**Background**

We build packing machines for bottling plants. Several customers want filled, capped bottles taken from a bottle line and packed upright in open cartons on a parallel carton line. They need a gantry carton packing machine that stands over both lines. We expect to build 30 a year.

**Goals**

- Pack 50 cartons a minute, twelve bottles to a carton.
- Carry up to 60 kg of bottles at a time.
- Handle bottles 75 mm across, 290 mm high and up to 1.25 kg, with caps up to 34 mm across.
- Fill cartons 250 mm across the line, 320 mm along it and 300 mm high. Their flaps stand open 125 mm above that.
- Stop without breaking glass when a bottle stands wrong.
- Run 4,000 hours a year.

**Constraints**

- The two lines are 740 mm apart between centres. Bottles arrive at 1,000 mm above the floor and cartons at 850 mm, each within 15 mm.
- The machine fits within 2,700 mm along the lines, 2,400 mm across them and 3,100 mm in height.
- Its mass is at most 2,200 kg.
- Supply is 380 V, three phases, 50 Hz, at most 9 kW, and air at 6 bar.
- The hall is damp, at 5 to 40 °C. Machines are wiped down, not hosed.
- No one may reach moving parts while it runs. Safeguards are placed to ISO 13855.
- Any frame at the sides that people can lean on bears 300 N.
- Loads must stay up when power or air fails.

We have a general machine and fabrication shop with its own paint line. Outside firms supply castings, forgings, extrusions, mouldings, sheet work, gears, heat treatment and the usual catalogue components.

**Design reasoning**

**How many cartons at a time**

The travel between lines is 740 mm. At 1.28 m/s and 5 m/s² it takes 0.74/1.28 + 1.28/5 = 0.83 s. Lifting at 0.96 m/s and 8 m/s² takes 0.59 s for the 455 mm stroke at the bottles and 0.75 s for the 600 mm stroke at the cartons. Each happens twice, so motion alone takes 4.35 s.

Three cartons a cycle would allow only 3.6 s. Four allow 4.8 s and leave 0.45 s to grip and release. Four cartons also make 48 bottles, which is the full 60 kg.

**A bridge that hangs between its beams**

Four posts carry two traverse beams. Two towers ride on the beams, and the gripper head hangs between the towers. Each end of the long head is guided, so it needs no heavy central mast.

Towers standing on the beams would lose on height. Their 840 mm lift rails would start at the beam tops, at 2,215 mm, and with the 490 mm of pulley head above them the machine would stand about 3.5 m high. Hung beside the beams, the same towers end at 2,782 mm.

Length is tight too. Eight cartons nose to tail take 2,560 mm, and 100 mm at each end for the conveyor shafts makes 2,760 mm. So four are filled, a fifth waits behind them, and the rest queue on the customer's line.

**Stiffness of posts and beams**

The moving mass is estimated at 558 kg: bridge 373, head and slides 77, gripper groups 48, bottles 60. Accelerating it takes 558 × 5 = 2,790 N.

The posts are 150 mm square tube with 8 mm walls. Taken as free cantilevers from the floor to their tops at 2,080 mm, they sway about 0.7 mm. A 100 × 4 mm tube would sway over 4 mm.

Each beam is 100 mm square with 6 mm walls. Half the weight plus the lift's acceleration, 3.5 kN at mid-span, bends it less than 0.5 mm over 1,580 mm.

**Two belts, one shaft, for each axis**

Each axis has a toothed belt at both ends, joined by a cross shaft. Two motors in electronic step would save the shaft, but a fault in one could rack the bridge. The shaft keeps both ends together with the power off.

| | Needed | Available |
|---|---|---|
| Traverse, peak | 3,450 N | 4,450 N |
| Traverse, continuous | 1,590 N | 2,220 N |
| Lift, peak | 185 × (9.81 + 8) + 233 × 8 = 5,160 N | 8,800 N |
| Lift, continuous | 2,350 N | 2,950 N |

The moving mass alone takes 2,790 N over 1.02 s of each 4.8 s cycle, or 1,290 N as a root mean square. Motor inertia comes on top: a 4 kg rotor core of 33 mm radius behind 15:1 acts like ½ × 4 × 0.033² × (15/0.0611)² = 131 kg more. That lifts the peak to 689 × 5 = 3,450 N and the continuous force to about 1,590 N, above the 1,490 N of a 6.4 N m servo. So the traverse has the lift's 9.5 N m servo too, which gives 9.5 × 15 × 0.95/0.0611 = 2,220 N continuously; its heating must still be tested. Its drive is set to a peak of 4,450 N, which keeps the current within the 16 A poles of its socket. The lift's rotor, behind 20:1, acts like 233 kg; that lifts its continuous force from 1,930 to 2,350 N.

Both servos give 9.5 N m, the traverse's through 15:1 and the lift's through 20:1. The lift brake holds 16 × 20/0.0611 = 5.2 kN at the belts against a weight of 1.8 kN. At the lift's peak the cross shaft carries 8,800/2 × 0.0611 = 269 N m, within the couplings' 300 N m.

The traverse motor lies under its shaft, parallel to it. In line beyond the rear bearing, its gearbox and motor would make the machine about 2,900 mm long.

The lift belt pulls 181 mm to one side of each tower's middle. Over blocks 116 mm apart on two rails this puts about 1.3 kN sideways on each block, and the belt's offset behind the slide adds about 0.9 kN of pull. Size 25 blocks are rated at 26.5 kN, which gives more than ten years at 6,300 km a year.

**From 300 mm groups to 320 mm cartons**

Bottles queue in three lanes, touching at 75 mm pitch, so each group of twelve is 300 mm long. Cartons are 320 mm long. A rigid head would match one pitch only. Parting the bottles on the table would need separators in a moving queue.

The head does the parting. Four plates slide on two 25 mm rods; air cylinders push the inner pair 10 mm and the outer pair 30 mm.

Gripping the bodies would need space between touching bottles, so each bottle is held by its neck, in a bladder gripper with a 38 mm bore. A bell that lands on a misplaced bottle slides up its stem, with 50 mm of give. After 4 mm it breaks a light beam that stops the lift.

The head's bars and plates are 6061 aluminium, because every kilogram is lifted 25 times a minute, twice in each cycle.

**Getting bottles past the flaps**

A frame with four spring fingers to a carton comes down 150 mm, spreads the flaps and reaches 17 mm inside. Raised, its finger tips clear the open flaps by 8 mm, and carried bottles clear its cross plates by 10 mm. These two gaps, the carton's depth, its flaps and the 162 mm fingers set the 600 mm lift. Bottles are released 5 mm above the belt, which leaves room for the carton's floor.

Two 40 mm cylinders lift the frame. A shaft with two pinions on fixed racks keeps it level, and pilot check valves hold it if air fails.

**Exchanging four cartons**

A pad holds the fifth carton until the four filled ones have drawn 200 mm ahead. The next four then advance 1,280 mm and the exit stop rises in the gap. At 0.62 m/s that is 1,480/620 = 2.4 s. With 1.5 s of lifting, 0.9 s remains for release, belt starts and the guide's two 0.5 s strokes. The guide has to be down before the head descends, so it must rise together with the head.

**Making thirty a year**

No made piece exceeds 240 a year, so we avoid patterns and moulds. The main frames are sawn tube and laser-cut plate, welded and painted. Rail seats are milled after welding, since weld distortion would bend the rails. Most pieces beside bottles and cartons are stainless steel. Servos, rails, belts, bearings, cylinders, grippers and sensors are bought.

**Cables and air**

Three sockets on a rear terminal box connect the separate control cabinet. Posts, base and ties serve as ducts. One energy chain runs to the rear tower and a second to the head. A valve terminal on the head keeps most air tubes out of the chains.

**Assembly and service**

Weld the frame; align, bolt and dowel the beams. Build the towers on a bench, join them by their tie and lower them as one onto the rail blocks. Clamp the belts, then raise the head between the slides and shim it. Hang the carton guide, slide in the conveyors, and fit guards and cables. Jack screws at the idlers tension the toothed belts. Plugged holes in base and posts give access to the cables.

**Check against the brief**

The model doesn't have the slide clamps on the towers, nor the conveyor tunnels and the panels round them at the ends, nor the corner strips and shaft caps named under safeguards.

- 50 cartons a minute: to be tested. It depends on overlapping guide and lift; without overlap it is missed.
- 60 kg: to be tested. Peak and continuous forces are within the drives' ratings; the traverse servo's heating and the neck grip under acceleration are open.
- Bottles and cartons: to be tested. Bottles have 6.5 mm a side across the carton and 10 mm along it, less the carton's wall. The 34 mm caps fit the 38 mm bore.
- Misplaced bottle: to be tested. The lift must stop within the 46 mm of give left. From 0.96 m/s it needs 58 mm at 8 m/s², but 28 mm at the drive's 8,800 N. So a jam at full speed must call up that force within 19 ms; the signal's way over the bus has to be timed.
- 4,000 hours a year: to be tested, above all on bladders, bushes and belts. Only the lift rails' life has been calculated.
- Lines: met, at 740 mm centres, 1,007 mm and 857 mm high, each 7 mm off with 15 mm allowed.
- Envelope: met without the end tunnels, at 2,430 × 2,122 × 2,782 mm of 2,700 × 2,400 × 3,100 mm. Kept an arm's reach of 850 mm from each end of the 2,030 mm guide frame, the tunnels span 3,730 mm, far more than the 270 mm left in length allows. They must therefore stand on the line's own conveyors, which the customer has still to agree.
- Mass: 2,010 kg estimated, to be weighed. The clamps, end panels, strips and caps still to come must fit in the 190 kg left.
- Supply: the motors total 6.7 kW; peak draw to be tested. Cylinders are sized for 6 bar.
- Damp hall: missed as drawn. The conveyor sides are painted mild steel, so chipped paint will rust; they must change to stainless steel. The profile rails and couplings are bare steel and need a corrosion-resistant make. From 20 to 40 °C the HDPE lane rail grows about 1,590 × 0.00015 × 20 = 4.8 mm between its end screws, whose holes leave 3 mm, so it needs slots.
- 300 N on side guard frames: met. The weakest line, the two middle rails over 2,000 mm, bends under 5 mm at 42 MPa without the top rail's help. A push at the middle stile's free lower end raises that to about 6 mm and 58 MPa; S235 yields at 235 MPa.
- Safeguards: missed on the machine alone. Light curtains guard the side openings. Without more, the sides would be open above 1,945 mm, and at the ends a hand could reach the towers over the belt lids at 2,332 mm. So steel panels stand on the side guards and on the belt lids, up to 2,500 mm. At that height ISO 13857 asks for 100 mm to moving parts; the traverse couplings lie 115 mm behind the side panels and the lift shafts' ends 105 mm behind the end panels. The panes reach to 5 mm under the beams, where a gap of 35 mm would let a hand in. Two ways in remain above them. At each corner a 21 mm slot between side panel and pulley housing leads in over the housing; ISO 13857 asks for 850 mm behind such a slot, and on the right the traverse shaft turns about 220 mm away. That shaft's ends also turn bare outside the housings, at 2,245 mm. Before release, strips must close the slots and caps must cover the shaft's ends. The ends below the panes stay open until the line's conveyors have tunnels. The curtains' distance to ISO 13855 isn't shown: the bridge starts to brake for the table with its towers 305 + 164 = 469 mm from the curtain, which a hand at 2 m/s crosses in 0.23 s, while a stop from full speed takes 1.28 × 689/4,450 = 0.20 s plus response. The speed allowed near the curtains, or their place, must be worked out. Stopping distances are to be tested. Before release, the tunnels and panels round them must close these ends to ISO 13857; their openings and their footing on the line's conveyors have to be worked out with the customer.
- Loads held: when power or air fails, brakes, check valves and latching gripper valves do this; to be tested. A catch independent of the belts is missed. The lift has no counterweight either, so the head must be propped before anyone works under it. Before release, each tower must get a spring-closed clamp that holds the slide itself whenever the drive is off. The lift blocks leave only 32 mm between them, and 20 mm of rail beyond them at each end of the stroke, so the clamp's place, its force and its air valve have to be worked out.

design.py (build123d, millimetres) builds the pieces and their assembly, and ends with product, the parts list, where each made piece names the folder of its shop programs. Its other words: bodies: what moves as one, the first standing still; joins: how the copies of a body hold; joints: a tree, each at 0 in the pose drawn; flexible: thin and springy; couples: gears, screws, belts and cables; cables: drawn only; order: each copy with the way it comes from, and how far; show: about six seconds of the product at work; yearly: how many are made in a year; spec: the ratings, loads, sizes and flows of such a product; drives: what moves each axis; tools: tool points with their payload; tolerances: datums, sizes and fits that matter, by piece. Part 1 of 6:

FILE: design.py
"""Gantry carton packer.

Two towers ride on the traverse beams and carry a head of 48 neck grippers from the bottle table to four cartons.
X crosses the conveyors and Y runs along them; a is the side (-1 left, 1 right) and s the end (-1 front, 1 rear).
"""
from cmath import phase, rect
from collections import defaultdict
from functools import cache
from itertools import pairwise
from math import pi, radians, tan

from build123d import *


X, Y, Z = Vector(1, 0, 0), Vector(0, 1, 0), Vector(0, 0, 1)
BOTH = (-1, 1)


def pm(*sizes):
    return [side * size for size in sizes for side in BOTH]


def grid(us, vs):
    return [(u, v) for u in us for v in vs]


def row(count, pitch):
    return [(k - (count - 1) / 2) * pitch for k in range(count)]


# ---------------------------------------------------------------------------------------------------------------- sizes
# Standards
CLEAR = {4: 4.5, 5: 5.5, 6: 6.6, 8: 9, 10: 11, 12: 13.5, 14: 15.5}  # ISO 273, medium
COUNTERBORE = {6: (11, 6.5), 8: (15, 9), 10: (18, 11)}  # for ISO 4762 heads
PITCH = {4: 0.7, 5: 0.8, 6: 1, 8: 1.25, 10: 1.5, 12: 1.75, 14: 2, 16: 2, 24: 3}
TAP_DRILL = {4: 3.3, 5: 4.2, 6: 5, 8: 6.8, 10: 8.5, 12: 10.2, 14: 12, 16: 14, 24: 21}
CAP_HEAD = {4: (7, 3), 5: (8.5, 4), 6: (10, 5), 8: (13, 6), 10: (16, 8), 12: (18, 10), 14: (21, 12), 16: (24, 14)}  # head, key
BUTTON_HEAD = {4: (7.6, 2.2, 2.5), 5: (9.5, 2.75, 3), 6: (10.5, 3.3, 4)}  # head, height, key
HEX_HEAD = {8: (13, 5.3)}  # flats, height
NUT = {"M8": (8, 13, 6.8)}  # thread, flats, height
LOCK_NUT = {"M4": (4, 7, 3.2, 5), "M5": (5, 8, 4.7, 6.2), "M6": (6, 10, 5.2, 7), "M10": (10, 16, 8.4, 11.4),
            "M14": (14, 21, 12.8, 17)}  # the same, and height over the insert
CLINCH_NUT = {"M5": (5, 8.7, 2, 6.4), "M6": (6, 11, 4, 8.7)}  # thread, body, its height, hole in the sheet
THIN_NUT = {"M10x1.25": (10, 16, 5), "M12x1": (12, 18, 6), "M12x1.25": (12, 18, 6), "M24": (24, 36, 12)}
WASHER = {5: (5.3, 20, 1.2), 6: (6.4, 18, 1.6), 12: (13, 24, 2.5)}  # bore, outside, thickness
THICK_WASHER = (6.4, 17, 3)  # DIN 7349
SPHERICAL_WASHER = (13, 24, 8)  # DIN 6319 C in its seat D, for M12; the pair is drawn as one ring
SLEEVE = {5: (5.3, 10), 6: (6.4, 10), 8: (8.4, 14)}  # spacer sleeves: bore, outside
BEND_RADIUS = {0.5: 2, 1.5: 2, 2: 3, 3: 4, 4: 5, 8: 10}  # inside, by thickness
SHEET, PLATE, CHEEK, THICK = 1.5, 10, 15, 20
LEAD = 0.5  # lead-in of bores
BUSH_PRESS, BUSH_PLAY = 0.06, 0.04  # of a composite bush in its H7 bore, and on its shaft
PLUG_PRESS = 0.04  # of a tube plug on each wall
ONE_WALL = 18  # a hole this deep opens one wall of a tube
DUCT, SMALL_DUCT, GROMMET, LEAD_HOLE = 50, 28, 40, 20  # cable ways

# What it packs: twelve bottles 290 high to a carton 300 high, whose flaps stand open 125 more
BOTTLE, CARTON = 75, (250, 320)

# Frame
POST, POST_WALL = 150, 8
POST_X, POST_Y, POST_TOP = 950, 1000, 2080
INSIDE_X, OUTSIDE_X = POST_X - POST / 2, POST_X + POST / 2
INSIDE_Y, OUTSIDE_Y = POST_Y - POST / 2, POST_Y + POST / 2
BASE_Z, BASE_LENGTH = 80, 2220
BASE_TOP = BASE_Z + POST
FOOT_YS, FOOT_PAD, FOOT_PLATE, FOOT_PLATE_T, FOOT_STEM = row(3, POST_Y), 200, 120, 25, (38, 130)
CROSS_W, CROSS_H, CROSS_FLAT = 80, 40, (70, 12)
CROSS_Y, CROSS_TOP = 995, BASE_Z + CROSS_H
CROSS_YS = [CROSS_Y + dy for dy in pm((CROSS_W + CROSS_FLAT[0]) / 2)]
CROSS_DUCT_X, CROSS_DUCT_Z = 197, BASE_Z + 22.5
CAP_REACH, HOUSING_REACH = 265, 235  # inward from the post's outer face
CAP_T, HOUSING_BASE_T = 18, 17  # both faced from 20 plate after welding
HOUSING_SCREWS, HOUSING_DOWEL = grid((-100, 40), pm(22)), (-30, 0)  # from the post's axis
TIE, TIE_Z, TIE_DUCT_Y = 100, 1950, 850
TIE_FLANGE, TIE_FLANGE_T, TIE_SCREWS = (120, 180), 12, grid(pm(40), pm(70))
TIE_END = INSIDE_Y - THICK - TIE_FLANGE_T
PLUG, PLUG_X, PLUG_ZS = 30, 930, (810, 1765)
BAR, BAR_WALL, BAR_Y, BAR_ZS = 40, 5, 1050, (1350, 2060)
BAR_DUCT_X, BAR_DUCT_Y = -250, 1046
PANE_T, PANE_EDGE, PANE_XS = 6, 18, row(5, 330)
ARM_W, ARM_H, ARM_WALL, ARM_Y, ARM_Z, ARM_END, ARM_DUCT_X = 80, 40, 6, 975, 1410, 440, 570
GUSSET = 180
CHAIN_ARM_H, CHAIN_ARM_WALL, CHAIN_ARM_Z, CHAIN_ARM_END, CHAIN_ARM_DUCT_X = 60, 5, 1805, -80, -25

# Side guards
GUARD_T, GUARD_WALL, STILE_W = 30, 4, 120
STILE_Z, STILE_TOP, STILE_SCREW_ZS = 235, 1865, (400, 1050, 1750)
TOP_RAIL_H, MID_RAIL_H = 80, 40
GUARD_X, GUARD_LENGTH = OUTSIDE_X + GUARD_T / 2, 2 * POST_Y + STILE_W
PANEL_Z, PANEL_TOP, PANEL_T = 222, 700, 2
PANEL_SCREW_ZS = (260, PANEL_TOP - MID_RAIL_H / 2)
PANEL_SCREWS = grid(FOOT_YS, PANEL_SCREW_ZS) + grid(pm(POST_Y / 2), PANEL_SCREW_ZS[1:])
# High panels keep hands from the towers, over the side guards and over the belt lids
GUARD_TOP, HIGH_TOP, HIGH_PANEL_Z, HIGH_STILE = STILE_TOP + TOP_RAIL_H, 2500, 1930, (25, 12)
HIGH_STILE_YS, HIGH_SCREW_ZS = row(3, 934), (1970, 2235, 2480)
HIGH_END_FLANGE, HIGH_END_GAP = 20, 8  # the gap is over the pulley housings, for the nip guards and their screws
LAMP, LAMP_Z, LAMP_SCREW, LAMP_GLAND = (300, 56, 8), 1375, 138, GUARD_T + POST_WALL + 6
CURTAIN, CURTAIN_X, CURTAIN_Z, CURTAIN_LEAD = (1200, 30, 30), 995, 1258, -560
CURTAIN_SCREWS = grid(pm(500), [23])

# Timing belts and their wheels: HTD 8M, 50 wide
BELT_PITCH, BELT_W, PULLEY_TEETH = 8, 50, 48
TURN_TRAVEL = PULLEY_TEETH * BELT_PITCH
PULLEY_R = TURN_TRAVEL / 2 / pi
BELT_BACK, BELT_LAND, BELT_TIP = 1.6, -0.7, -3.9  # from the pitch line
BELT_TOOTH = ((-2.4, BELT_LAND), (-1, BELT_TIP), (1, BELT_TIP), (2.4, BELT_LAND))
PULLEY_GAP = ((-2.6, -0.75), (-1.2, -4.1), (1.2, -4.1), (2.6, -0.75))
PULLEY_W, PULLEY_RIM, PULLEY_FLANGE, PULLEY_HUB = 60, 3, 126, (82, 14)
SHAFT, SHAFT_PLAY, SHAFT_HOLE = 40, 0.04, 60
KEY = (12, 8, 70, 5)  # DIN 6885 A: width, height, length, depth of its seat
UNIT_SIDE, UNIT_BOLTS, UNIT_FLANGE, UNIT_GRUB_Z, UNIT_REACH = 130, grid(pm(51), pm(51)), 16, 43.2, 55  # UCF208
UNIT_HOLE, GRUB_ANGLES = 16, pm(60)
LINE_TUBE, LINE_WALL, SHAFT_GAP = 50, 4, 50
COUPLING, COUPLING_BELLOWS, COUPLING_HUB = (110, 110), (86, 102, 40), 24  # outside and length; the bellows' root, crest and length
COUPLING_SCREWS, COUPLING_SEAT = grid(pm(39), [40]), 14
AXLE, AXLE_LENGTH, IDLER_BEARING, CIRCLIP = 25, 130, (52, 15), (23.9, 1.2, 1.3)  # 6205, DIN 471
IDLER_R, IDLER_SHOULDER, IDLER_SEAT = round(PULLEY_R + BELT_TIP, 1), 3, IDLER_BEARING[0] - 0.024  # the middle of N7
FORK_GAP, FORK_SLOT, FORK_END, FORK_WINDOW = 100, 25.2, 20, (16, 64)
JACK_PLATE, JACK_Y, JACK_SCREWS = (110, 136), 40, grid(pm(42), pm((FORK_GAP + CHEEK) / 2))
CLAMP, CLAMP_TEETH, CLAMP_SCREWS = (120, 84, 15), 15, grid(pm(45), pm(34))
CLAMP_CHANNEL, CLAMP_SLOT = BELT_W + 2, (BELT_W + 7, 5, BELT_BACK - BELT_TIP + 0.1)

# Gearmotors, from the output axis toward the motor
GEAR_CASE, GEAR_WALL, GEAR_CENTRES, FIRST_STAGE = (313, 162, 100), 8, (90, 72), 5
MOTOR, MOTOR_LENGTH, MOTOR_COVER, MOTOR_PLUGS = 130, 300, 110, ((80, -20, 290), (80, 20, 290))
STATOR, BRAKE, ENCODER = (68, 118, (85, 215)), (20.2, 100, (300, 345)), (20.2, 58, (370, 405))  # bore, outside, ends
TORQUE_AT, TORQUE_LUG, TORQUE_BUSH, TORQUE_SLEEVE = (100, 100), (64, 30), 44, (17, 24, 3)  # the sleeve's bore, outside, and how far it stands out
TORQUE_POST, TORQUE_TAP = 45, 30
TRAVERSE_STAGE, LIFT_STAGE = 3, 4

# Traverse
BRIDGE_X, BRIDGE_LIMITS = 365, (-600, 500)
BEAM, BEAM_WALL, BEAM_Y, BEAM_LENGTH = 100, 6, 1010, 1630
BEAM_BOTTOM = POST_TOP + CAP_T + HOUSING_BASE_T
BEAM_Z = BEAM_BOTTOM + BEAM / 2
HOUSING_TOP, HOUSING_CORNER = 2345, 25
NIP_GUARD_GAP, NIP_GUARD_SCREW_XS = 7, (840, 965)  # a cover keeps fingers out of each pulley housing
DRIVE_X, IDLER_X, DRIVE_Z = 885, -915, 2245
CHEEK_YS = [BEAM_Y + dy for dy in pm((FORK_GAP + CHEEK) / 2)]
TRAVERSE_GEAR_Y, TRAVERSE_COUPLING_YS = 730, (-815, 600)
# Profile rails: width, height, waist, hole pitch, screw, counterbore, its depth, top of the block, gap under it
RAIL_30 = (28, 26, 20.5, 80, 8, 14, 12, 45, 6)
RAIL_25 = (23, 22, 16.6, 60, 6, 11, 9, 40, 5.5)
BLOCK_30, BLOCK_25 = (97.4, 70, 60, 20, 12), (84, 58, 48, 17.5, 8)  # length, steel, width, hole, thread depth
TRAVERSE_RAIL, TRAVERSE_RAIL_HOLES, TRAVERSE_PAD = 1570, row(20, RAIL_30[3]), (40, 15)
TRAVERSE_BLOCK_XS, RAIL_SHOULDER = pm(115), 3
TRAVERSE_RAIL_Y = BEAM_Y - BEAM / 2 - TRAVERSE_PAD[1]
BELT_GUARD_LENGTH, BELT_GUARD_T, BELT_GUARD_LIP, LID_Z, LID_LIP = 1576, 4, 40, 2332, 26
BELT_GUARD_XS, LID_SCREW_Z = row(4, 480), 2316
BRACKET_T, BRACKET_Z, BRACKET_SCREWS = 8, 2212, grid(pm(40), (2228, 2258))
BUFFER, OVERTRAVEL, SENSOR_LENGTH = (40, 30), 5, 50
LIMIT_SENSOR, LIMIT_NUT, LIMIT_SINK = 18, (18, 24, 4), 1  # M18 x 1; its face lies inside the lug, out of harm's way
STOP_LUG, STOP_BUFFER_Y, STOP_SENSOR_Y = (108, 60), 53, 90

# Towers, with x from the middle of the bridge
TOWER_HALF, TOWER_Z, TOWER_TOP, TOWER_CHAMFER = 275, 1370, 2780, 100
COLUMN, COLUMN_WALL, COLUMN_TOP = (60, 140), 4, 2600
COLUMN_X = TOWER_HALF - COLUMN[0] / 2
CARRIAGE_T, CARRIAGE_Z, CARRIAGE_TOP = 15, 2090, 2285
CARRIAGE_LEDGE, CARRIAGE_LEDGE_Z = THICK - CARRIAGE_T, BEAM_Z + BLOCK_30[2] / 2  # it rests on the blocks
CARRIAGE_Y = TRAVERSE_RAIL_Y - RAIL_30[7]
TOWER_BACK = CARRIAGE_Y - CARRIAGE_T
TOWER_FRONT = TOWER_BACK - COLUMN[1]
COLUMN_Y = TOWER_BACK - COLUMN[1] / 2
HEAD_CHEEK_Z, BACK_CHEEK_Z, LIFT_SHAFT_Z, LIFT_SHAFT_X = 2530, 2380, 2650, 120
HOOD_SCREW_Z, HOOD_SCREW_YS = 2560, pm(40)
LIFT_BELT_Y = TOWER_FRONT + CHEEK + FORK_GAP / 2
LIFT_BELT_TEETH = 369
LIFT_RUNS = LIFT_BELT_TEETH * BELT_PITCH - TURN_TRAVEL - 2 * LIFT_SHAFT_X  # the upright and the slanted run together
LIFT_IDLER_Z = LIFT_SHAFT_Z - (LIFT_RUNS**2 - (2 * LIFT_SHAFT_X) ** 2) / (2 * LIFT_RUNS)
FORK_Z, FORK_TOP = 1400, 1545
LIFT_GEAR_Y, LIFT_COUPLING_YS = 570, (-615, 430)
LIFT_STROKE, LIFT_RAIL, LIFT_RAIL_Z, LIFT_RAIL_HOLES = 600, 840, 1870, row(14, RAIL_25[3])
LIFT_PAD, LIFT_BLOCK_ZS = (30, 10, 860), (2112, 2228)
LIFT_RAIL_Y = TOWER_FRONT - LIFT_PAD[1]
LIFT_LUG, LIFT_LUG_HOLE, LIFT_LUG_XS = (96, 90), (22, 60), (167, 223)  # lower and upper
CROSS_BAR_H = 40
STRIP_W, STRIP_T, STRIP_X, STRIP_EDGE, STRIP_SCREW_X = 115, 3, 107, 15, 40
STRIP_SCREW_ZS = (1528, HEAD_CHEEK_Z - CROSS_BAR_H / 2)
BACK_COVERS, COVER_EDGE = {"Lower": (1520, CARRIAGE_Z - 6), "Upper": (CARRIAGE_TOP + 2, BACK_CHEEK_Z - 2)}, 25
TOWER_DUCT, TOWER_EARTH = (-25, 2055), (0, 2150)
BRIDGE_TIE, BRIDGE_TIE_LENGTH, BRIDGE_TIE_Z, BRIDGE_PAD = (40, 100), 1650, 2085, (70, 100, 15)
BRIDGE_TIE_Y, BRIDGE_PAD_SCREWS = 785, grid(pm(17), pm(30))

# Energy chains
CHAIN_D, CHAIN_END, CHAIN_END_SCREW, CHAIN_PIVOT = 36, (55, 44, 40), 30, (8, 16)
CHAIN_FIXED_X, CHAIN_MOVING_X, CHAIN_BEND_X = 60, 48, 600
CARRIER, CARRIER_SCREW = (60, 130, 5), 18
LIFT_CHAIN_FIXED_Z, LIFT_CHAIN_X, LIFT_CHAIN_Z, LIFT_CHAIN_BEND_Z = 1930, -93, 2235, 1880

# Lift slides and head
SLIDE_Y = LIFT_RAIL_Y - RAIL_25[7]
SLIDE_Z, SLIDE_TOP = 2055, 2285
LIFT_CLAMP_X, LIFT_CLAMP_Z = -LIFT_SHAFT_X - PULLEY_R - BELT_BACK, 2226
LIFT_BRACKET, LIFT_BRACKET_ZS = (160, 110), row(3, 40)
SLIDE_FACE, SHIM = SLIDE_Y - THICK, (40, 2)  # the shims are peeled to the gap that the two towers leave
HEAD_HALF, HEAD_Y, HEAD_Z, HEAD_TOP = 220, SLIDE_FACE - SHIM[1], 2040, 2235
HEAD_INSIDE = HEAD_Y - THICK
HEAD_SCREWS, HEAD_DOWELS = grid(pm(150), (2080, 2210)), grid(pm(110), [2210])
SIDE_BEAM = (25, 130)
SIDE_BEAM_X, SIDE_BEAM_Z, SIDE_BEAM_SCREW = HEAD_HALF - SIDE_BEAM[0] / 2, HEAD_TOP - SIDE_BEAM[1] / 2, 40

# Gripper groups and their spread: twelve bottles to a carton
ROD, ROD_X, ROD_Z, ROD_BUSH = 25, 85, 2070, (28, 21.5, 35)
SPREAD_Z, SPREAD_BRIDGE_H, SPREAD_BRIDGE_T, SPREAD_BRIDGE_SCREW, SPREAD_REACH = 2145, 70, 15, 25, 50
NOSE_NUT = (30, 36, 8)  # M30 x 1.5
LANE = 81
GRIPPERS = grid(row(3, LANE), row(4, BOTTLE))
GROUP_PITCH, CARTON_PITCH = 4 * BOTTLE, CARTON[1]  # the cartons stand nose to tail
GROUP_YS, CARTON_YS = row(4, GROUP_PITCH), row(4, CARTON_PITCH)
SPREADS = {"inner": (GROUP_YS[2], CARTON_YS[2] - GROUP_YS[2]), "outer": (GROUP_YS[3], CARTON_YS[3] - GROUP_YS[3])}
CARRIER_Y = 90  # from the middle of its group
SPREAD_BRIDGE_Y = CARRIER_Y - SPREAD_REACH + SPREAD_BRIDGE_T / 2
MANIFOLD, MANIFOLD_Z, MANIFOLD_COVER_T, CHANNEL = (230, 296), 1990, 8, (8, 5)
MANIFOLD_TOP = MANIFOLD_Z + THICK + MANIFOLD_COVER_T
SEAL_CORD, SEAL_GROOVE, SEAL_OFFSET, SEAL_CORNER = 3, (4, 2.3), 16, 10  # squeezed 23%, the groove filled to 77%
COVER_SCREWS = grid(pm(LANE / 2), pm(32)) + grid(pm(108), pm(40))
MANIFOLD_SCREWS, MANIFOLD_INLET = grid(pm(LANE / 2), pm(CARRIER_Y)), (LANE / 2, 0)
GRIPPER_LENGTH, GRIPPER_BELL, GRIPPER_BORE, GRIPPER_STUD = 280, 58, 38, (20, 14)
GRIPPER_STEM, GRIPPER_SLEEVE, GRIPPER_GIVE = 16, (36, 66), 50  # the sleeve's outside, and its top under the manifold
G_QUARTER = (13.16, 1.337, 7)
# A light beam runs along each row, between stems and sleeves; a bell that is pushed up 4 mm breaks it
JAM_XS, JAM_Z = [x - 13 for x in row(3, LANE)], MANIFOLD_Z - GRIPPER_SLEEVE[1] + 4
JAM_HOLE, JAM_POCKET = 14, (26, 15)  # each sensor tilts 3 degrees any way, and is aimed along its row
TONGUE_HALF, TONGUE_Z, TONGUE_DUCT_Z = 112, JAM_Z - 16, 2030
REFLECTOR, REFLECTOR_SCREWS = (210, 46, 4), grid(pm(45), [15])

# Carton guide. Raised, its fingers let the open flaps pass; lowered, they reach 17 into the cartons
CARTON_X, GUIDE_STROKE = 325, 150
GUIDE_TUBE, GUIDE_TUBE_X, GUIDE_TOP = 40, 185, 1330  # the tubes pass under the towers
PORTAL_T, PORTAL_LEG, PORTAL_TOP, GUIDE_FLAT, GUIDE_FLAT_X = 6, 30, 1452, (16, 6), 135  # the bottles pass 10 over the portals
END_PORTAL_Y, END_PORTAL_TOP = 915, 1476
FINGER_T, FINGER_ROOT, FINGER_LENGTH = 0.5, 22, 162
FINGERS = {"End": (28, row(2, LANE)), "Side": (38, row(3, BOTTLE))}  # the lean of the tip, and the tongues, which lie between the bottles
FINGER_NOTCH = (54, 80)  # between two tongues, for a gripper's bell
FINGER_SCREWS = {kind: pm(tongues[-1]) for kind, (_, tongues) in FINGERS.items()}
FINGER_SCREW_Z = PORTAL_TOP - GUIDE_FLAT[0] / 2
RISER, RISER_X, RISER_SCREWS = (80, 50, 54), 485, grid(pm(25), pm(14))
MOUNT_XS, MOUNT_Z = (-230, RISER_X + RISER[0] / 2 - CARTON_X), ARM_Z + ARM_H / 2 + RISER[2]
MOUNT_SCREWS = [(RISER_X - CARTON_X + x, y) for x, y in RISER_SCREWS]
GUIDE_CYLINDER, GUIDE_CYLINDER_SCREWS = (54, 33, 105 + GUIDE_STROKE), grid(pm(19), pm(19))  # ISO 15552, bore 40
GUIDE_ROD_SHOULDER = 40  # a rod 10 longer than usual leaves 26 for fingers under the mount
GUIDE_ROD, GUIDE_ROD_X, GUIDE_ROD_LENGTH, GUIDE_BUSH = 20, 75, 220, (23, 16.5, 30)
GUIDE_END_T, GUIDE_END_HALF, GUIDE_END_REACH = 12, 100, 35
GUIDE_END_Z = MOUNT_Z + THICK - GUIDE_ROD_SHOULDER - THIN_NUT["M12x1.25"][2] - GUIDE_END_T
# A shaft in the left tube keeps the two ends level: its pinions, module 2 with 16 teeth, roll on two racks
SYNC_SHAFT, SYNC_BUSH, SYNC_PIN = 16, (18, 12, 24), (4, 24)
PINION_R, PINION_W, PINION_HUB, RACK = 16, 20, (26, 12), (18, 350)  # the rack from its back to its pitch line, and its length
RACK_X, SYNC_PIN_Z = -GUIDE_TUBE_X - PINION_R - RACK[0] / 2, (PINION_W + PINION_HUB[1]) / 2
SHOE, SHOE_PLAY, SHOE_SCREW = (20, 24, 40), 0.1, 10  # behind each rack, it keeps the teeth in mesh
SHOE_X = -PINION_R - RACK[0] - SHOE_PLAY - SHOE[0] / 2  # from the shaft
GUIDE_TUBE_END = ARM_Y - SHOE[1] / 2 - GUIDE_END_T

# Conveyors: middle, half width, height, half length
CONVEYORS = {"Carton": (CARTON_X, 190, 860, 1100), "Table": (-415, 160, 1010, 1150)}
SIDE_H, SIDE_T, SIDE_FLANGES, FLANGE_SCREW = 180, 3, (28, 50), 17
LEG, LEG_FOOT, LEG_SCREW, BRACE, BRACE_DROP = 50, (130, 60, 8), 48, 40, 170
END_LIP, END_COVER_T, END_COVER_DROP, SHAFT_INSET, SHAFT_DROP = 25, 2, 6, 100, 73
MAT_PITCH, SPROCKET_TEETH, MAT_BACK, MAT_RIB = 25, 16, 6.3, 5  # modular belt
SPROCKET_R = MAT_PITCH * SPROCKET_TEETH / 2 / pi
MAT_TOOTH = ((-4, 0), (-2, -MAT_RIB), (2, -MAT_RIB), (4, 0))
SPROCKET_GAP = ((-4.4, -0.1), (-2.3, -MAT_RIB - 0.3), (2.3, -MAT_RIB - 0.3), (4.4, -0.1))
MAT_SEAM = ((MAT_PITCH / 2 - 1, MAT_BACK), (MAT_PITCH / 2, MAT_BACK - 1.5), (MAT_PITCH / 2 + 1, MAT_BACK))  # between two links
SPROCKET_W, SPROCKET_HUB = 30, (50, 15)
MAT_XS, MAT_W, MAT_PLAY = {"Carton": pm(72.5), "Table": row(3, LANE)}, {"Carton": 85, "Table": 75}, 1
EDGE_GUIDE, NIP_GAP, NIP_TONGUE, NIP_SCREW = (4, 14, 1800), 28, 120, (25, 15)
BED_STRIP, BED_BAR, BED_YS, RETURN_BAR, RETURN_YS = (60, 6, 1910), 25, pm(265, 790), 25, pm(500)
BED_GAP = 45  # from the tail shaft to the bed's strips: the belt is slack there, and a bottle's foot bridges this much
COMB, COMB_SLOT = (40, 5), (4.5, 10)  # the table's bed bars hold the lane guides from below
CONVEYOR_SHAFT, CONVEYOR_KEY, CONVEYOR_HOLE, CONVEYOR_REACH = 25, (8, 7, 32, 4), 40, 40
OVAL_BOLT, OVAL_FLANGE, OVAL_GRUB_Z = 49.5, 14, 30.8  # UCFL205
WORM_CENTRES, WORM_RATIO, WORM_W, WORM_SPACER, WORM_ARM, WORM_BOX = 50, 15, 80, 45, 130, (50, -200, 82)
CARTON_RAIL_X, CARTON_RAIL_H, CARTON_RAIL_HALF, CARTON_RAIL_YS = CARTON[0] / 2 + 2, 50, 1000, pm(250, 740, 860)
FLARE_Y, FLARE_Z, FLARE, FLARE_ANGLE = 1030, 12, 70, 15  # the rails' ends lead a carton in from 18 aside
STOP_STROKE, STOP_PLATE, STOP_SENSOR, STOP_SCREWS = 40, (-65, 35, 6), -45, grid(pm(16.25), pm(16.25))
STOP_CYLINDER, STOP_PIN, STOP_PIN_RELIEF = (47, 44, 7), (20, 14, 12), (6.2, 2.5)  # ISO 21287, bore 32, without its stroke
STOP_Y, CARTON_SENSOR_BAR = 2 * CARTON_PITCH + STOP_PIN[0] / 2, 30
# A pad presses the fifth carton against the other rail while four draw away
BRAKE_Y, BRAKE_Z, BRAKE_STROKE, BRAKE_PAD, BRAKE_SLEEVE, BRAKE_PLATE = -2.5 * CARTON_PITCH, 38, 10, (120, 40, 20), 10, (60, 6)
BRAKE_PAD_X, BRAKE_PLAY = -CARTON_RAIL_X - 1, 2
BRAKE_X = BRAKE_PAD_X - BRAKE_PAD[2] - BRAKE_SLEEVE - STOP_CYLINDER[2]
ENTRY_YS, ENTRY_HALF, LANE_END, LANE_END_SCREW_Y = (-1240, -1076), 150, 600, 630
LANE_XS, LANE_START, LANE_H, LANE_T, LANE_GUIDE_T = row(4, LANE)[:3], -1200, 100, 3, 4
LANE_SENSOR_H, LANE_SENSOR_SINK, SENSOR_BAR = 50, 2, (200, 30)
LANE_RAIL, LANE_RAIL_YS, LANE_RAIL_SCREWS, LANE_RAIL_MITRE = (40, 40), (-1220, 595), (-1050, -540, 0, 540), 60
QUEUE_PLATE, QUEUE_SCREW, QUEUE_SENSOR_Y, QUEUE_SENSOR_Z = (210, 80, 6), 60, -1008, 1320  # over the 22nd cap of each lane

# Controls on the back of the rear right post
CONTROL_X = 928
BOX_XS, BOX_Z, BOX, BOX_WALL, BOX_LID, BOX_DUCT_X = (790, 950), 570, (360, 78), 4, 12, 916  # height, and depth without its lid
BOX_SCREWS, BOX_LID_SCREWS = grid((902, 932), pm(57.5)), grid((BOX_XS[0] + 11, BOX_XS[1] - 11), pm(BOX[0] / 2 - 11))
BOX_TERMINAL_XS, BOX_TERMINAL_H = (825, 865), 50
CONNECTOR_ZS = dict(zip(("power", "feedback", "signal"), [BOX_Z + z for z in row(3, 115)]))
CONNECTOR, CONNECTOR_SCREWS, CONNECTOR_CUT = (93, 43, 29), grid(pm(41.5), pm(16)), (60, 35)  # heavy-duty housing, size 10 B
CONNECTOR_Y, CONNECTOR_INSERT = 40, 20
POST_EARTH = (975, 1040)
AIR_UNIT_Z, AIR_UNIT_SCREWS, AIR_DUCT_Z = 930, grid(pm(28), [45]), 1090
TERMINAL_Z, TERMINAL_SCREW, TERMINAL_PORTS = 1290, 88, row(8, 18)
TERMINAL_SIDE, TERMINAL_PORT_Z, TERMINAL_FEED, TERMINAL_INPUTS, JAM_INPUTS = 48, 20, (20, 45), (54, 68), (40, 54, 68)
# Three stop buttons: beside the controls, inside the front right post, and on the left of the bottle table
STOP_BUTTON_Z, FRONT_BUTTON, TABLE_BUTTON, STOP_BUTTON_SCREWS = 1500, (-980, 1130), (-850, -90), ((-24, -24), (24, 24))

PICK_X, PICK_DROP = CONVEYORS["Table"][0], 455


# ------------------------------------------------------------------------------------------------------------- features
ABOVE, BELOW = (Align.CENTER, Align.CENTER, Align.MIN), (Align.CENTER, Align.CENTER, Align.MAX)


def on_x(x):
    """The plane across X whose points are (y, z)."""
    return Plane.YZ.offset(x)


def on_y(y):
    """The plane across Y whose points are (x, z)."""
    return Plane.XZ.offset(-y)


def on_z(z):
    """The plane across Z whose points are (x, y)."""
    return Plane.XY.offset(z)


def slab(plane, us, vs, t, corner=0, mode=Mode.ADD):
    """A rectangle between limits, t thick about the plane."""
    w, h = abs(us[1] - us[0]), abs(vs[1] - vs[0])
    with BuildSketch(plane) as outline:
        with Locations((sum(us) / 2, sum(vs) / 2)):
            RectangleRounded(w, h, corner) if corner else Rectangle(w, h)
    extrude(outline.sketch, t / 2, both=True, mode=mode)


def block(xs, ys, zs, corner=0, mode=Mode.ADD):
    slab(on_z(sum(zs) / 2), xs, ys, abs(zs[1] - zs[0]), corner, mode)


def peg(start, way, d, length, mode=Mode.ADD):
    with Locations(Plane(start, z_dir=way)):
        Cylinder(d / 2, length, align=ABOVE, mode=mode)


def tube(plane, w, h, wall, length):
    """A length of hollow section about the plane."""
    with BuildSketch(plane) as section:
        RectangleRounded(w, h, 2 * wall)
        RectangleRounded(w - 2 * wall, h - 2 * wall, wall, mode=Mode.SUBTRACT)
    extrude(section.sketch, length / 2, both=True)


def turned(*points):
    """A half section of (radius, z), revolved about Z."""
    with BuildSketch(Plane.XZ) as section:
        Polygon(*points, align=None)
    revolve(section.sketch, Axis.Z)


def hexagon(z, flats, height, mode=Mode.ADD):
    with BuildSketch(on_z(z)) as outline:
        RegularPolygon(flats / 2, 6, major_radius=False)
    extrude(outline.sketch, height, mode=mode)


def folded(plane, line, t, length):
    """Sheet bent along a line, with the metal on its left; length about the plane."""
    points = [Vector(point) for point in line]
    ways = [(b - a).normalized() for a, b in pairwise(points)]
    lefts = [Z.cross(way) for way in ways]
    mitres = [lefts[0], *[(m + n) / (1 + m.dot(n)) for m, n in pairwise(lefts)], lefts[-1]]
    backs = [point + mitre * t for point, mitre in zip(points, mitres)]
    with BuildSketch(plane) as section:
        Polygon(*points, *backs[::-1], align=None)
        for point, back, (before, after) in zip(points[1:], backs[1:], pairwise(ways)):
            inner, outer = (back, point) if before.cross(after).Z > 0 else (point, back)
            fillet(section.vertices().sort_by_distance(inner)[0], BEND_RADIUS[t])
            fillet(section.vertices().sort_by_distance(outer)[0], BEND_RADIUS[t] + t)
    extrude(section.sketch, length / 2, dir=plane.z_dir, both=True)


def holes(plane, points, d, depth=None):
    """Holes from a face, through all if no depth is given. A thread is a hole of its major diameter."""
    with Locations(plane):
        with Locations(*points):
            Hole(d / 2, depth)


def blind_threads(plane, points, d, depth):
    holes(plane, points, d, depth)
    holes(plane, points, TAP_DRILL[d], depth + 3 * PITCH[d])


def counterbores(plane, points, d):
    holes(plane, points, CLEAR[d])
    holes(plane, points, *COUNTERBORE[d])


def rims(part, d):
    """The round edges of one diameter."""
    return part.edges().filter_by(GeomType.CIRCLE).filter_by(lambda edge: abs(2 * edge.radius - d) < 0.001)


def keyway(shaft, key):
    """The keyway of a hub on Z, toward -X."""
    width, height, _, seat = key
    block((-(shaft / 2 - seat + height + 0.3), 0), pm(width / 2), pm(100), mode=Mode.SUBTRACT)


def toothed(wheels, radius, pitch, tooth):
    """The toothed side of a belt that runs anticlockwise round equal wheels; one wheel gives that wheel's own outline."""
    centres = [complex(*wheel) for wheel in wheels]
    runs = [b - a for a, b in zip(centres, centres[1:] + centres[:1])]
    ways = [run / abs(run) if run else -1 for run in runs]
    wraps = [phase(b / a) % (2 * pi) or 2 * pi for a, b in zip(ways, ways[1:] + ways[:1])]
    length = sum(map(abs, runs)) + 2 * pi * radius

    def point(along, out):
        along %= length
        for centre, run, way, wrap in zip(centres, runs, ways, wraps):
            if along <= abs(run):
                return centre + way * (along - 1j * (radius + out))
            along -= abs(run)
            if along <= wrap * radius:
                return centre + run - 1j * way * rect(radius + out, along / radius)
            along -= wrap * radius

    points = [point(k * pitch + along, out) for k in range(round(length / pitch)) for along, out in tooth]
    return [(p.real, p.imag) for p in points]


# ---------------------------------------------------------------------------------------------------------------- frame
@cache
def make_base_beam():
    with BuildPart() as beam:
        tube(Plane.XZ, POST, POST, POST_WALL, BASE_LENGTH)
        holes(on_z(-POST / 2), grid([0], FOOT_YS), SMALL_DUCT, ONE_WALL)  # room for the feet's stems
        holes(on_z(POST / 2), grid([0], pm(POST_Y)), DUCT, ONE_WALL)
        holes(on_x(-POST / 2), grid(pm(*CROSS_YS), [CROSS_DUCT_Z - BASE_Z - POST / 2]), SMALL_DUCT, ONE_WALL)
    return beam.part


@cache
def make_foot_plate():
    with BuildPart() as plate:
        slab(Plane.XY, pm(FOOT_PLATE / 2), pm(FOOT_PLATE / 2), FOOT_PLATE_T, 10)
        holes(Plane.XY, [(0, 0)], 24)
    return plate.part


@cache
def make_cross_tube():
    with BuildPart() as cross:
        tube(Plane.YZ, CROSS_W, CROSS_H, 3, 2 * INSIDE_X)
        holes(on_z(CROSS_H / 2), [(CROSS_DUCT_X, 0)], GROMMET, ONE_WALL)  # up at the rear for cables, down in front to drain
    return cross.part


def leg_xs(conveyor):
    middle, half, _, _ = CONVEYORS[conveyor]
    return [middle + dx for dx in pm(half - LEG / 2)]


@cache
def make_cross_flat():
    with BuildPart() as flat:
        slab(Plane.XY, pm(INSIDE_X), pm(CROSS_FLAT[0] / 2), CROSS_FLAT[1])
        holes(Plane.XY, [(x + dx, 0) for conveyor in CONVEYORS for x in leg_xs(conveyor) for dx in pm(LEG_SCREW)], 10)
    return flat.part


@cache
def make_post(a, s):
    """Heights are from the floor."""
    outer, inner, front, back = on_x(a * POST / 2), on_y(-s * POST / 2), on_y(-POST / 2), on_y(POST / 2)
    curtain_x, arm_y, control_x = a * (CURTAIN_X - POST_X), s * (ARM_Y - POST_Y), CONTROL_X - POST_X
    with BuildPart() as post:
        tube(on_z((BASE_TOP + POST_TOP) / 2), POST, POST, POST_WALL, POST_TOP - BASE_TOP)
        holes(outer, grid([0], STILE_SCREW_ZS), 8, ONE_WALL)
        holes(inner, [(0, TIE_Z)], DUCT, ONE_WALL)
        holes(inner, [(curtain_x - a * dx, CURTAIN_Z + dz) for dz, dx in CURTAIN_SCREWS], 5, ONE_WALL)
        holes(inner, [(curtain_x, CURTAIN_Z + CURTAIN_LEAD)], LEAD_HOLE, ONE_WALL)
        if a < 0:
            holes(back, [(POST_X - PLUG_X, PLUG_ZS[0])], PLUG, ONE_WALL)  # for drawing cables in
        if a > 0:
            holes(front, grid([PLUG_X - POST_X], PLUG_ZS), PLUG, ONE_WALL)  # for drawing cables in
            holes(outer, [(0, LAMP_Z)], LEAD_HOLE, ONE_WALL)
            holes(on_x(-POST / 2), [(arm_y, ARM_Z)], SMALL_DUCT, ONE_WALL)
        if a > 0 and s < 0:
            y, z = FRONT_BUTTON[0] + POST_Y, FRONT_BUTTON[1]
            holes(on_x(-POST / 2), [(y, z), (POST_Y - BAR_DUCT_Y, BAR_ZS[0])], LEAD_HOLE, ONE_WALL)
            holes(on_x(-POST / 2), [(y - dy, z + dz) for dy, dz in STOP_BUTTON_SCREWS], 5, ONE_WALL)
        if a > 0 and s > 0:  # the controls' face
            holes(on_x(-POST / 2), [(arm_y, CHAIN_ARM_Z)], DUCT, ONE_WALL)
            holes(back, grid([BOX_DUCT_X - POST_X], CONNECTOR_ZS.values()), DUCT, ONE_WALL)
            holes(back, [(x - POST_X, BOX_Z + z) for x, z in BOX_SCREWS], 6, ONE_WALL)
            holes(back, [(POST_EARTH[0] - POST_X, POST_EARTH[1])], 6, ONE_WALL)
            holes(back, [(control_x + dx, AIR_UNIT_Z + dz) for dx, dz in AIR_UNIT_SCREWS], 6, ONE_WALL)
            holes(back, [(control_x, AIR_DUCT_Z)], GROMMET, ONE_WALL)
            holes(back, [(control_x, TERMINAL_Z + dz) for dz in pm(TERMINAL_SCREW)], 6, ONE_WALL)
            holes(back, [(control_x - dx, STOP_BUTTON_Z + dz) for dx, dz in STOP_BUTTON_SCREWS], 5, ONE_WALL)
            holes(back, [(control_x, STOP_BUTTON_Z)], LEAD_HOLE, ONE_WALL)
    return post.part


@cache
def make_post_cap():
    with BuildPart() as cap:
        slab(Plane.XY, (POST / 2 - CAP_REACH, POST / 2), pm(POST / 2 - 1), CAP_T, 2 * POST_WALL)
        holes(Plane.XY, HOUSING_SCREWS, 12)
        holes(Plane.XY, [HOUSING_DOWEL], 10)
    return cap.part


def tie_plate(t, hole):
    with BuildPart() as plate:
        slab(Plane.XZ, pm(TIE_FLANGE[0] / 2), pm(TIE_FLANGE[1] / 2), t, 10)
        holes(Plane.XZ, [(0, 0)], DUCT)
        holes(Plane.XZ, TIE_SCREWS, hole)
    return plate.part


@cache
def make_tie_pad():
    return tie_plate(THICK, 12)


@cache
def make_tie_flange():
    return tie_plate(TIE_FLANGE_T, CLEAR[12])


@cache
def make_tie():
    with BuildPart() as tie:
        tube(Plane.XZ, TIE, TIE, 4, 2 * TIE_END)
        holes(on_z(TIE / 2), [(0, TIE_DUCT_Y)], GROMMET, ONE_WALL)
    return tie.part


@cache
def make_guard_bar(infeed):
    """The bar over the infeed carries the queue's sensors and their leads."""
    with BuildPart() as bar:
        tube(Plane.YZ, BAR, BAR, BAR_WALL, 2 * INSIDE_X)
        holes(on_y(BAR / 2 if infeed else -BAR / 2), grid(PANE_XS, [0]), 5, ONE_WALL)
        if infeed:
            holes(on_z(-BAR / 2), [(PICK_X + dx, 0) for dx in pm(QUEUE_SCREW)], 5, ONE_WALL)
            holes(on_z(-BAR / 2), [(BAR_DUCT_X, 0)], LEAD_HOLE, ONE_WALL)
    return bar.part


@cache
def make_queue_plate():
    """y is from the middle of the guard bar."""
    width, depth, t = QUEUE_PLATE
    with BuildPart() as plate:
        slab(Plane.XY, pm(width / 2), (-BAR / 2, depth - BAR / 2), t, 5)
        holes(Plane.XY, grid(pm(QUEUE_SCREW), [0]), CLEAR[5])
        holes(Plane.XY, grid(row(3, LANE), [QUEUE_SENSOR_Y + BAR_Y]), 12)  # M12 x 1
    return plate.part


@cache
def make_end_pane():
    half = (BAR_ZS[1] - BAR_ZS[0]) / 2
    with BuildPart() as pane:
        slab(Plane.XZ, pm(INSIDE_X - 5), pm(half + PANE_EDGE), PANE_T, 10)
        slab(Plane.XZ, pm(OUTSIDE_X - CAP_REACH - 5), (0, BEAM_BOTTOM - 5 - sum(BAR_ZS) / 2), PANE_T)  # closes the gap under the beam
        holes(Plane.XZ, grid(PANE_XS, pm(half)), SLEEVE[5][1] + 3)  # wide, for the pane to grow in the warm
    return pane.part


@cache
def make_guide_arm():
    """x is from the arm's free end."""
    length = INSIDE_X - ARM_END
    with BuildPart() as arm:
        tube(on_x(length / 2), ARM_W, ARM_H, ARM_WALL, length)
        holes(on_z(ARM_H / 2), [(ARM_DUCT_X - ARM_END, 0)], GROMMET, ONE_WALL)
    return arm.part


@cache
def make_riser():
    with BuildPart() as riser:
        Box(*RISER, align=ABOVE)
        blind_threads(on_z(RISER[2]), RISER_SCREWS, 6, 18)
    return riser.part


@cache
def make_gusset():
    with BuildPart() as gusset:
        with BuildSketch(Plane.XZ):
            Polygon((-15, 0), (-GUSSET, 0), (-GUSSET, -15), (-15, -GUSSET), (0, -GUSSET), (0, -15), align=None)
        extrude(amount=PLATE / 2, both=True)
    return gusset.part


@cache
def make_chain_arm():
    """x is from the arm's free end."""
    length = INSIDE_X - CHAIN_ARM_END
    with BuildPart() as arm:
        tube(on_x(length / 2), ARM_W, CHAIN_ARM_H, CHAIN_ARM_WALL, length)
        holes(on_z(CHAIN_ARM_H / 2), [(CHAIN_ARM_DUCT_X - CHAIN_ARM_END, 0)], GROMMET, ONE_WALL)
        holes(on_z(CHAIN_ARM_H / 2), grid([CHAIN_FIXED_X - CHAIN_ARM_END], pm(CHAIN_END_SCREW)), 5, ONE_WALL)
    return arm.part


# ---------------------------------------------------------------------------------------------------------- side guards
@cache
def make_stile(screwed, lamp):
    """Heights are from the floor."""
    outer, inner = on_x(GUARD_T / 2), on_x(-GUARD_T / 2)
    with BuildPart() as stile:
        tube(on_z((STILE_Z + STILE_TOP) / 2), GUARD_T, STILE_W, GUARD_WALL, STILE_TOP - STILE_Z)
        holes(outer, grid([0], PANEL_SCREW_ZS), 4, ONE_WALL)
        if screwed:
            holes(inner, grid([0], STILE_SCREW_ZS), CLEAR[8], ONE_WALL)
            holes(outer, grid([0], STILE_SCREW_ZS), COUNTERBORE[8][0], ONE_WALL)
        if lamp:
            holes(outer, [(0, LAMP_Z + dz) for dz in pm(LAMP_SCREW)], 4, ONE_WALL)
            holes(outer, [(0, LAMP_Z)], LEAD_HOLE)
    return stile.part


@cache
def make_top_rail():
    with BuildPart() as rail:
        tube(Plane.XZ, GUARD_T, TOP_RAIL_H, GUARD_WALL, GUARD_LENGTH)
    return rail.part


@cache
def make_middle_rail():
    with BuildPart() as rail:
        tube(Plane.XZ, GUARD_T, MID_RAIL_H, GUARD_WALL, POST_Y - STILE_W)
        holes(on_x(GUARD_T / 2), [(0, 0)], 4, ONE_WALL)
    return rail.part


@cache
def make_side_panel():
    """Heights are from the floor."""
    with BuildPart() as panel:
        slab(Plane.YZ, pm(GUARD_LENGTH / 2), (PANEL_Z, PANEL_TOP), PANEL_T, 3)
        holes(Plane.YZ, PANEL_SCREWS, CLEAR[5])
    return panel.part


@cache
def make_high_stile():
    """Stands on the top rail, 5 clear of the post. Heights are from the floor."""
    depth, width = HIGH_STILE
    with BuildPart() as stile:
        block((GUARD_T / 2 - depth, GUARD_T / 2), pm(width / 2), (GUARD_TOP, HIGH_TOP))
        blind_threads(on_x(GUARD_T / 2), grid([0], HIGH_SCREW_ZS), 4, 10)
    return stile.part


@cache
def make_high_side_panel():
    """Heights are from the floor."""
    with BuildPart() as panel:
        slab(Plane.YZ, pm(GUARD_LENGTH / 2), (HIGH_PANEL_Z, HIGH_TOP), PANEL_T, 3)
        holes(Plane.YZ, grid(HIGH_STILE_YS, HIGH_SCREW_ZS), CLEAR[5])
    return panel.part


# ------------------------------------------------------------------------------------------------------------- traverse
@cache
def make_traverse_beam():
    with BuildPart() as beam:
        tube(Plane.YZ, BEAM, BEAM, BEAM_WALL, BEAM_LENGTH)
        holes(on_y(BEAM / 2), grid(BELT_GUARD_XS, [0]), 6, ONE_WALL)
    return beam.part


@cache
def make_traverse_rail_pad():
    """The rail's seat is at y = 0; the rail rests on the shoulder."""
    width, t = TRAVERSE_PAD
    with BuildPart() as pad:
        block(pm(TRAVERSE_RAIL / 2), (-RAIL_SHOULDER, t), pm(width / 2))
        block(pm(TRAVERSE_RAIL), (-RAIL_SHOULDER, 0), (-RAIL_30[0] / 2, width), mode=Mode.SUBTRACT)
        holes(Plane.XZ, grid(TRAVERSE_RAIL_HOLES, [0]), RAIL_30[4])
    return pad.part


@cache
def make_housing_base():
    with BuildPart() as base:
        slab(Plane.XY, (POST / 2 - HOUSING_REACH, POST / 2), pm(POST / 2), HOUSING_BASE_T, 3)
        holes(Plane.XY, HOUSING_SCREWS, 15)
        holes(Plane.XY, [HOUSING_DOWEL], 10)
    return base.part


def cheek(xs, screw_xs):
    """A side of a pulley housing, about its shaft."""
    with BuildSketch(Plane.XZ) as outline:
        with Locations((sum(xs) / 2, BEAM_BOTTOM - DRIVE_Z)):
            Rectangle(xs[1] - xs[0], HOUSING_TOP - BEAM_BOTTOM, align=(Align.CENTER, Align.MIN))
        chamfer(outline.vertices().group_by(Axis.Y)[-1], HOUSING_CORNER)
    extrude(outline.sketch, CHEEK / 2, both=True)
    blind_threads(on_z(HOUSING_TOP - DRIVE_Z), grid(screw_xs, [0]), 5, 12)


def fork_slot(plane, mouth):
    """The slot of an idler's axle, which opens toward -x of the plane; its wide mouth lets a spanner reach the jack screws' nuts."""
    depth, width = FORK_WINDOW
    with BuildSketch(plane) as slot:
        with Locations(((FORK_END - mouth - FORK_SLOT) / 2, 0)):
            SlotOverall(FORK_END + mouth + FORK_SLOT, FORK_SLOT)
        with Locations((-mouth, 0)):
            RectangleRounded(2 * depth, width, 4)
        with Locations((depth - mouth, 0)):
            RegularPolygon(FORK_SLOT / 2 + 2, 4)  # lead-in
    extrude(slot.sketch, CHEEK, both=True, mode=Mode.SUBTRACT)


@cache
def make_drive_cheek():
    with BuildPart() as plate:
        cheek((OUTSIDE_X - HOUSING_REACH - DRIVE_X, OUTSIDE_X - DRIVE_X), [x - DRIVE_X for x in NIP_GUARD_SCREW_XS])
        holes(Plane.XZ, [(0, 0)], SHAFT_HOLE)
        holes(Plane.XZ, UNIT_BOLTS, 14)
    return plate.part


IDLER_MOUTH = OUTSIDE_X - PLATE + IDLER_X


@cache
def make_idler_cheek():
    with BuildPart() as plate:
        cheek((-IDLER_MOUTH, HOUSING_REACH - OUTSIDE_X - IDLER_X), [-x - IDLER_X for x in NIP_GUARD_SCREW_XS])
        fork_slot(Plane.XZ, IDLER_MOUTH)
        blind_threads(on_x(-IDLER_MOUTH), grid([0], pm(JACK_SCREWS[-1][0])), 5, 12)
    return plate.part


# Section of (x, z) from the middle of the frame and the top of a pulley housing
NIP_GUARD_X = OUTSIDE_X + NIP_GUARD_GAP
NIP_GUARD_LINE = ((OUTSIDE_X - HOUSING_REACH, 0), (NIP_GUARD_X - HOUSING_CORNER, 0), (NIP_GUARD_X, -HOUSING_CORNER),
                  (NIP_GUARD_X, BEAM_BOTTOM - HOUSING_TOP))
NIP_GUARD_SCREWS = grid(NIP_GUARD_SCREW_XS, pm((FORK_GAP + CHEEK) / 2))


@cache
def make_nip_guard():
    with BuildPart() as guard:
        folded(Plane.XZ, NIP_GUARD_LINE, SHEET, FORK_GAP + 2 * CHEEK)
        holes(Plane.XY, NIP_GUARD_SCREWS, CLEAR[6])
    return guard.part


@cache
def make_stop_lug():
    with BuildPart() as lug:
        slab(Plane.YZ, (-STOP_LUG[0], 0), pm(STOP_LUG[1] / 2), CHEEK)
        fillet(lug.edges().filter_by(Axis.X).group_by(Axis.Y)[0], 10)
        holes(Plane.YZ, [(-STOP_BUFFER_Y, 0)], 8)
        holes(Plane.YZ, [(-STOP_SENSOR_Y, 0)], LIMIT_SENSOR)
    return lug.part


# Sections of (y, z) from the beam's outer face and its middle height
BELT_GUARD_LINE = ((0, LID_Z - BEAM_Z - 2), (0, -BEAM / 2), (BELT_GUARD_LIP, -BEAM / 2))
LID_LINE = ((-BEAM, LID_Z - BEAM_Z), (BELT_GUARD_T, LID_Z - BEAM_Z), (BELT_GUARD_T, LID_Z - BEAM_Z - LID_LIP))


@cache
def make_belt_guard():
    with BuildPart() as guard:
        folded(Plane.YZ, BELT_GUARD_LINE, BELT_GUARD_T, BELT_GUARD_LENGTH)
        holes(Plane.XZ, grid(BELT_GUARD_XS, [0]), CLEAR[6])
        holes(Plane.XZ, grid(BELT_GUARD_XS, [LID_SCREW_Z - BEAM_Z]), 4)
    return guard.part


@cache
def make_belt_lid():
    with BuildPart() as lid:
        folded(Plane.YZ, LID_LINE, SHEET, BELT_GUARD_LENGTH)
        holes(Plane.XZ, grid(BELT_GUARD_XS, [LID_SCREW_Z - BEAM_Z]), CLEAR[5])
    return lid.part


# Section of (y, z) from the beam's outer face and its middle height
HIGH_END_Y = BELT_GUARD_T + SHEET
HIGH_END_LINE = ((HIGH_END_Y + HIGH_END_FLANGE, HIGH_TOP - BEAM_Z), (HIGH_END_Y, HIGH_TOP - BEAM_Z), (HIGH_END_Y, LID_Z - BEAM_Z - LID_LIP))


@cache
def make_high_end_panel():
    """Shares the belt lid's screws; its ends pass over the nip guards."""
    half = BELT_GUARD_LENGTH / 2
    with BuildPart() as panel:
        folded(Plane.YZ, HIGH_END_LINE, PANEL_T, 2 * (OUTSIDE_X + GUARD_T))
        for a in BOTH:
            block((a * half, a * 2 * half), (0, 2 * HIGH_END_FLANGE), (0, HOUSING_TOP + HIGH_END_GAP - BEAM_Z), mode=Mode.SUBTRACT)
        holes(Plane.XZ, grid(BELT_GUARD_XS, [LID_SCREW_Z - BEAM_Z]), CLEAR[5])
    return panel.part


# Section of (y, z) from the carriage's back and the belt's back
TRAVERSE_CLAMP_Z = DRIVE_Z + PULLEY_R + BELT_BACK
BRACKET_Y = CARRIAGE_Y + CARRIAGE_LEDGE
BRACKET_LINE = ((BEAM_Y + CLAMP[1] / 2 + 2 - BRACKET_Y, BRACKET_T), (0, BRACKET_T), (0, BRACKET_Z - TRAVERSE_CLAMP_Z))


@cache
def make_traverse_belt_bracket():
    with BuildPart() as bracket:
        folded(Plane.YZ, BRACKET_LINE, BRACKET_T, CLAMP[0])
        holes(Plane.XZ, [(x, z - TRAVERSE_CLAMP_Z) for x, z in BRACKET_SCREWS], CLEAR[8])
        holes(Plane.XY, [(x, y + BEAM_Y - BRACKET_Y) for x, y in CLAMP_SCREWS], CLEAR[6])
    return bracket.part


@cache
def make_belt_clamp():
    """Takes both ends of an HTD 8M belt; the belt's back lies at z = 0."""
    length, width, height = CLAMP
    with BuildPart() as clamp:
        block(pm(length / 2), pm(width / 2), (-height, 0))
        block(pm(length), pm(CLAMP_CHANNEL / 2), (BELT_LAND - BELT_BACK, 0), mode=Mode.SUBTRACT)
        with BuildSketch():
            with GridLocations(BELT_PITCH, 0, CLAMP_TEETH, 1):
                SlotOverall(*CLAMP_SLOT[:2], rotation=90)
        extrude(amount=-CLAMP_SLOT[2], mode=Mode.SUBTRACT)
        holes(Plane.XY, CLAMP_SCREWS, CLEAR[6])
    return clamp.part

# ---------------------------------------------------------------------------------------------------- shafts and idlers
def keyed_shaft(d, zs, key, key_zs):
    """A ground shaft on Z with DIN 6885 keyseats toward -X."""
    width, _, length, seat = key
    with BuildPart() as shaft:
        peg((0, 0, zs[0]), Z, d - SHAFT_PLAY, zs[1] - zs[0])
        chamfer(rims(shaft, d - SHAFT_PLAY), 1)
        with BuildSketch(on_x(seat - d / 2)):
            with Locations(*grid([0], key_zs)):
                SlotOverall(length, width, rotation=90)
        extrude(amount=-seat, mode=Mode.SUBTRACT)
    return shaft.part


# Stub shafts, with z outward from the belt: their two ends and their keys
PULLEY_KEY_Z = PULLEY_HUB[1] / 2
TRAVERSE_OUT, LIFT_OUT = OUTSIDE_Y + UNIT_REACH - BEAM_Y, TOWER_BACK + CHEEK + UNIT_REACH - LIFT_BELT_Y
STUBS = {
    "Traverse stub": ((SHAFT_GAP / 2 - TRAVERSE_COUPLING_YS[0] - BEAM_Y, TRAVERSE_OUT), [PULLEY_KEY_Z]),
    "Traverse drive stub": ((SHAFT_GAP / 2 + TRAVERSE_COUPLING_YS[1] - BEAM_Y, TRAVERSE_OUT), [PULLEY_KEY_Z, TRAVERSE_GEAR_Y - BEAM_Y]),
    "Lift stub": ((SHAFT_GAP / 2 - LIFT_COUPLING_YS[0] - LIFT_BELT_Y, LIFT_OUT), [PULLEY_KEY_Z]),
    "Lift drive stub": ((SHAFT_GAP / 2 + LIFT_COUPLING_YS[1] - LIFT_BELT_Y, LIFT_OUT), [PULLEY_KEY_Z, LIFT_GEAR_Y - LIFT_BELT_Y]),
    "Return shaft": ((TOWER_FRONT - CHEEK - UNIT_REACH - LIFT_BELT_Y, LIFT_OUT), [PULLEY_KEY_Z]),
}


@cache
def make_stub(name):
    ends, keys = STUBS[name]
    return keyed_shaft(SHAFT, ends, KEY, keys)


@cache
def make_line_tube(coupling_ys):
    """Drawn precision tube; the couplings grip its bare ends."""
    with BuildPart() as shaft:
        with BuildSketch():
            Circle(LINE_TUBE / 2)
            Circle(LINE_TUBE / 2 - LINE_WALL, mode=Mode.SUBTRACT)
        extrude(amount=(coupling_ys[1] - coupling_ys[0] - SHAFT_GAP) / 2, both=True)
    return shaft.part


@cache
def make_torque_post(length):
    """Welded all round to its cheek, at z = 0; the sleeve of the gear case's rubber bush is screwed to its end."""
    r = TORQUE_POST / 2
    with BuildPart() as post:
        turned((0, 0), (r - 1, 0), (r, 1), (r, length - 1), (r - 1, length), (0, length))
        blind_threads(on_z(length), [(0, 0)], 16, TORQUE_TAP)
    return post.part


TORQUE_REACH = GEAR_CASE[2] / 2 + TORQUE_SLEEVE[2]  # from the middle of a gear case
TRAVERSE_POST = CHEEK_YS[0] - CHEEK / 2 - TRAVERSE_GEAR_Y - TORQUE_REACH
LIFT_POST = TOWER_FRONT - CHEEK - LIFT_GEAR_Y - TORQUE_REACH


@cache
def make_idler():
    """The tips of the belt's teeth run on it; two seats for 6205 bearings."""
    half, seat = PULLEY_W / 2, IDLER_SEAT / 2
    with BuildPart() as idler:
        side = [(IDLER_R, half - PULLEY_RIM), (PULLEY_FLANGE / 2, half - PULLEY_RIM), (PULLEY_FLANGE / 2, half), (seat + LEAD, half),
                (seat, half - LEAD), (seat, half - IDLER_BEARING[1]), (IDLER_BEARING[0] / 2 - IDLER_SHOULDER, half - IDLER_BEARING[1])]
        turned(*side, *[(r, -z) for r, z in side[::-1]])
    return idler.part


@cache
def make_idler_axle():
    groove, _, width = CIRCLIP
    r, half, shoulder = (AXLE - 0.02) / 2, AXLE_LENGTH / 2, PULLEY_W / 2
    with BuildPart() as axle:
        side = [(r, shoulder), (groove / 2, shoulder), (groove / 2, shoulder + width), (r, shoulder + width), (r, half - 1),
                (r - 1, half), (0, half)]
        turned(*[(x, -z) for x, z in side[::-1]], *side)
        holes(on_x(0), grid([0], pm(JACK_Y)), 8)
    return axle.part


@cache
def make_jack_plate():
    with BuildPart() as plate:
        slab(Plane.XY, pm(JACK_PLATE[0] / 2), pm(JACK_PLATE[1] / 2), PLATE, 5)
        holes(Plane.XY, JACK_SCREWS, 6)
        holes(Plane.XY, grid([0], pm(JACK_Y)), CLEAR[8])
    return plate.part
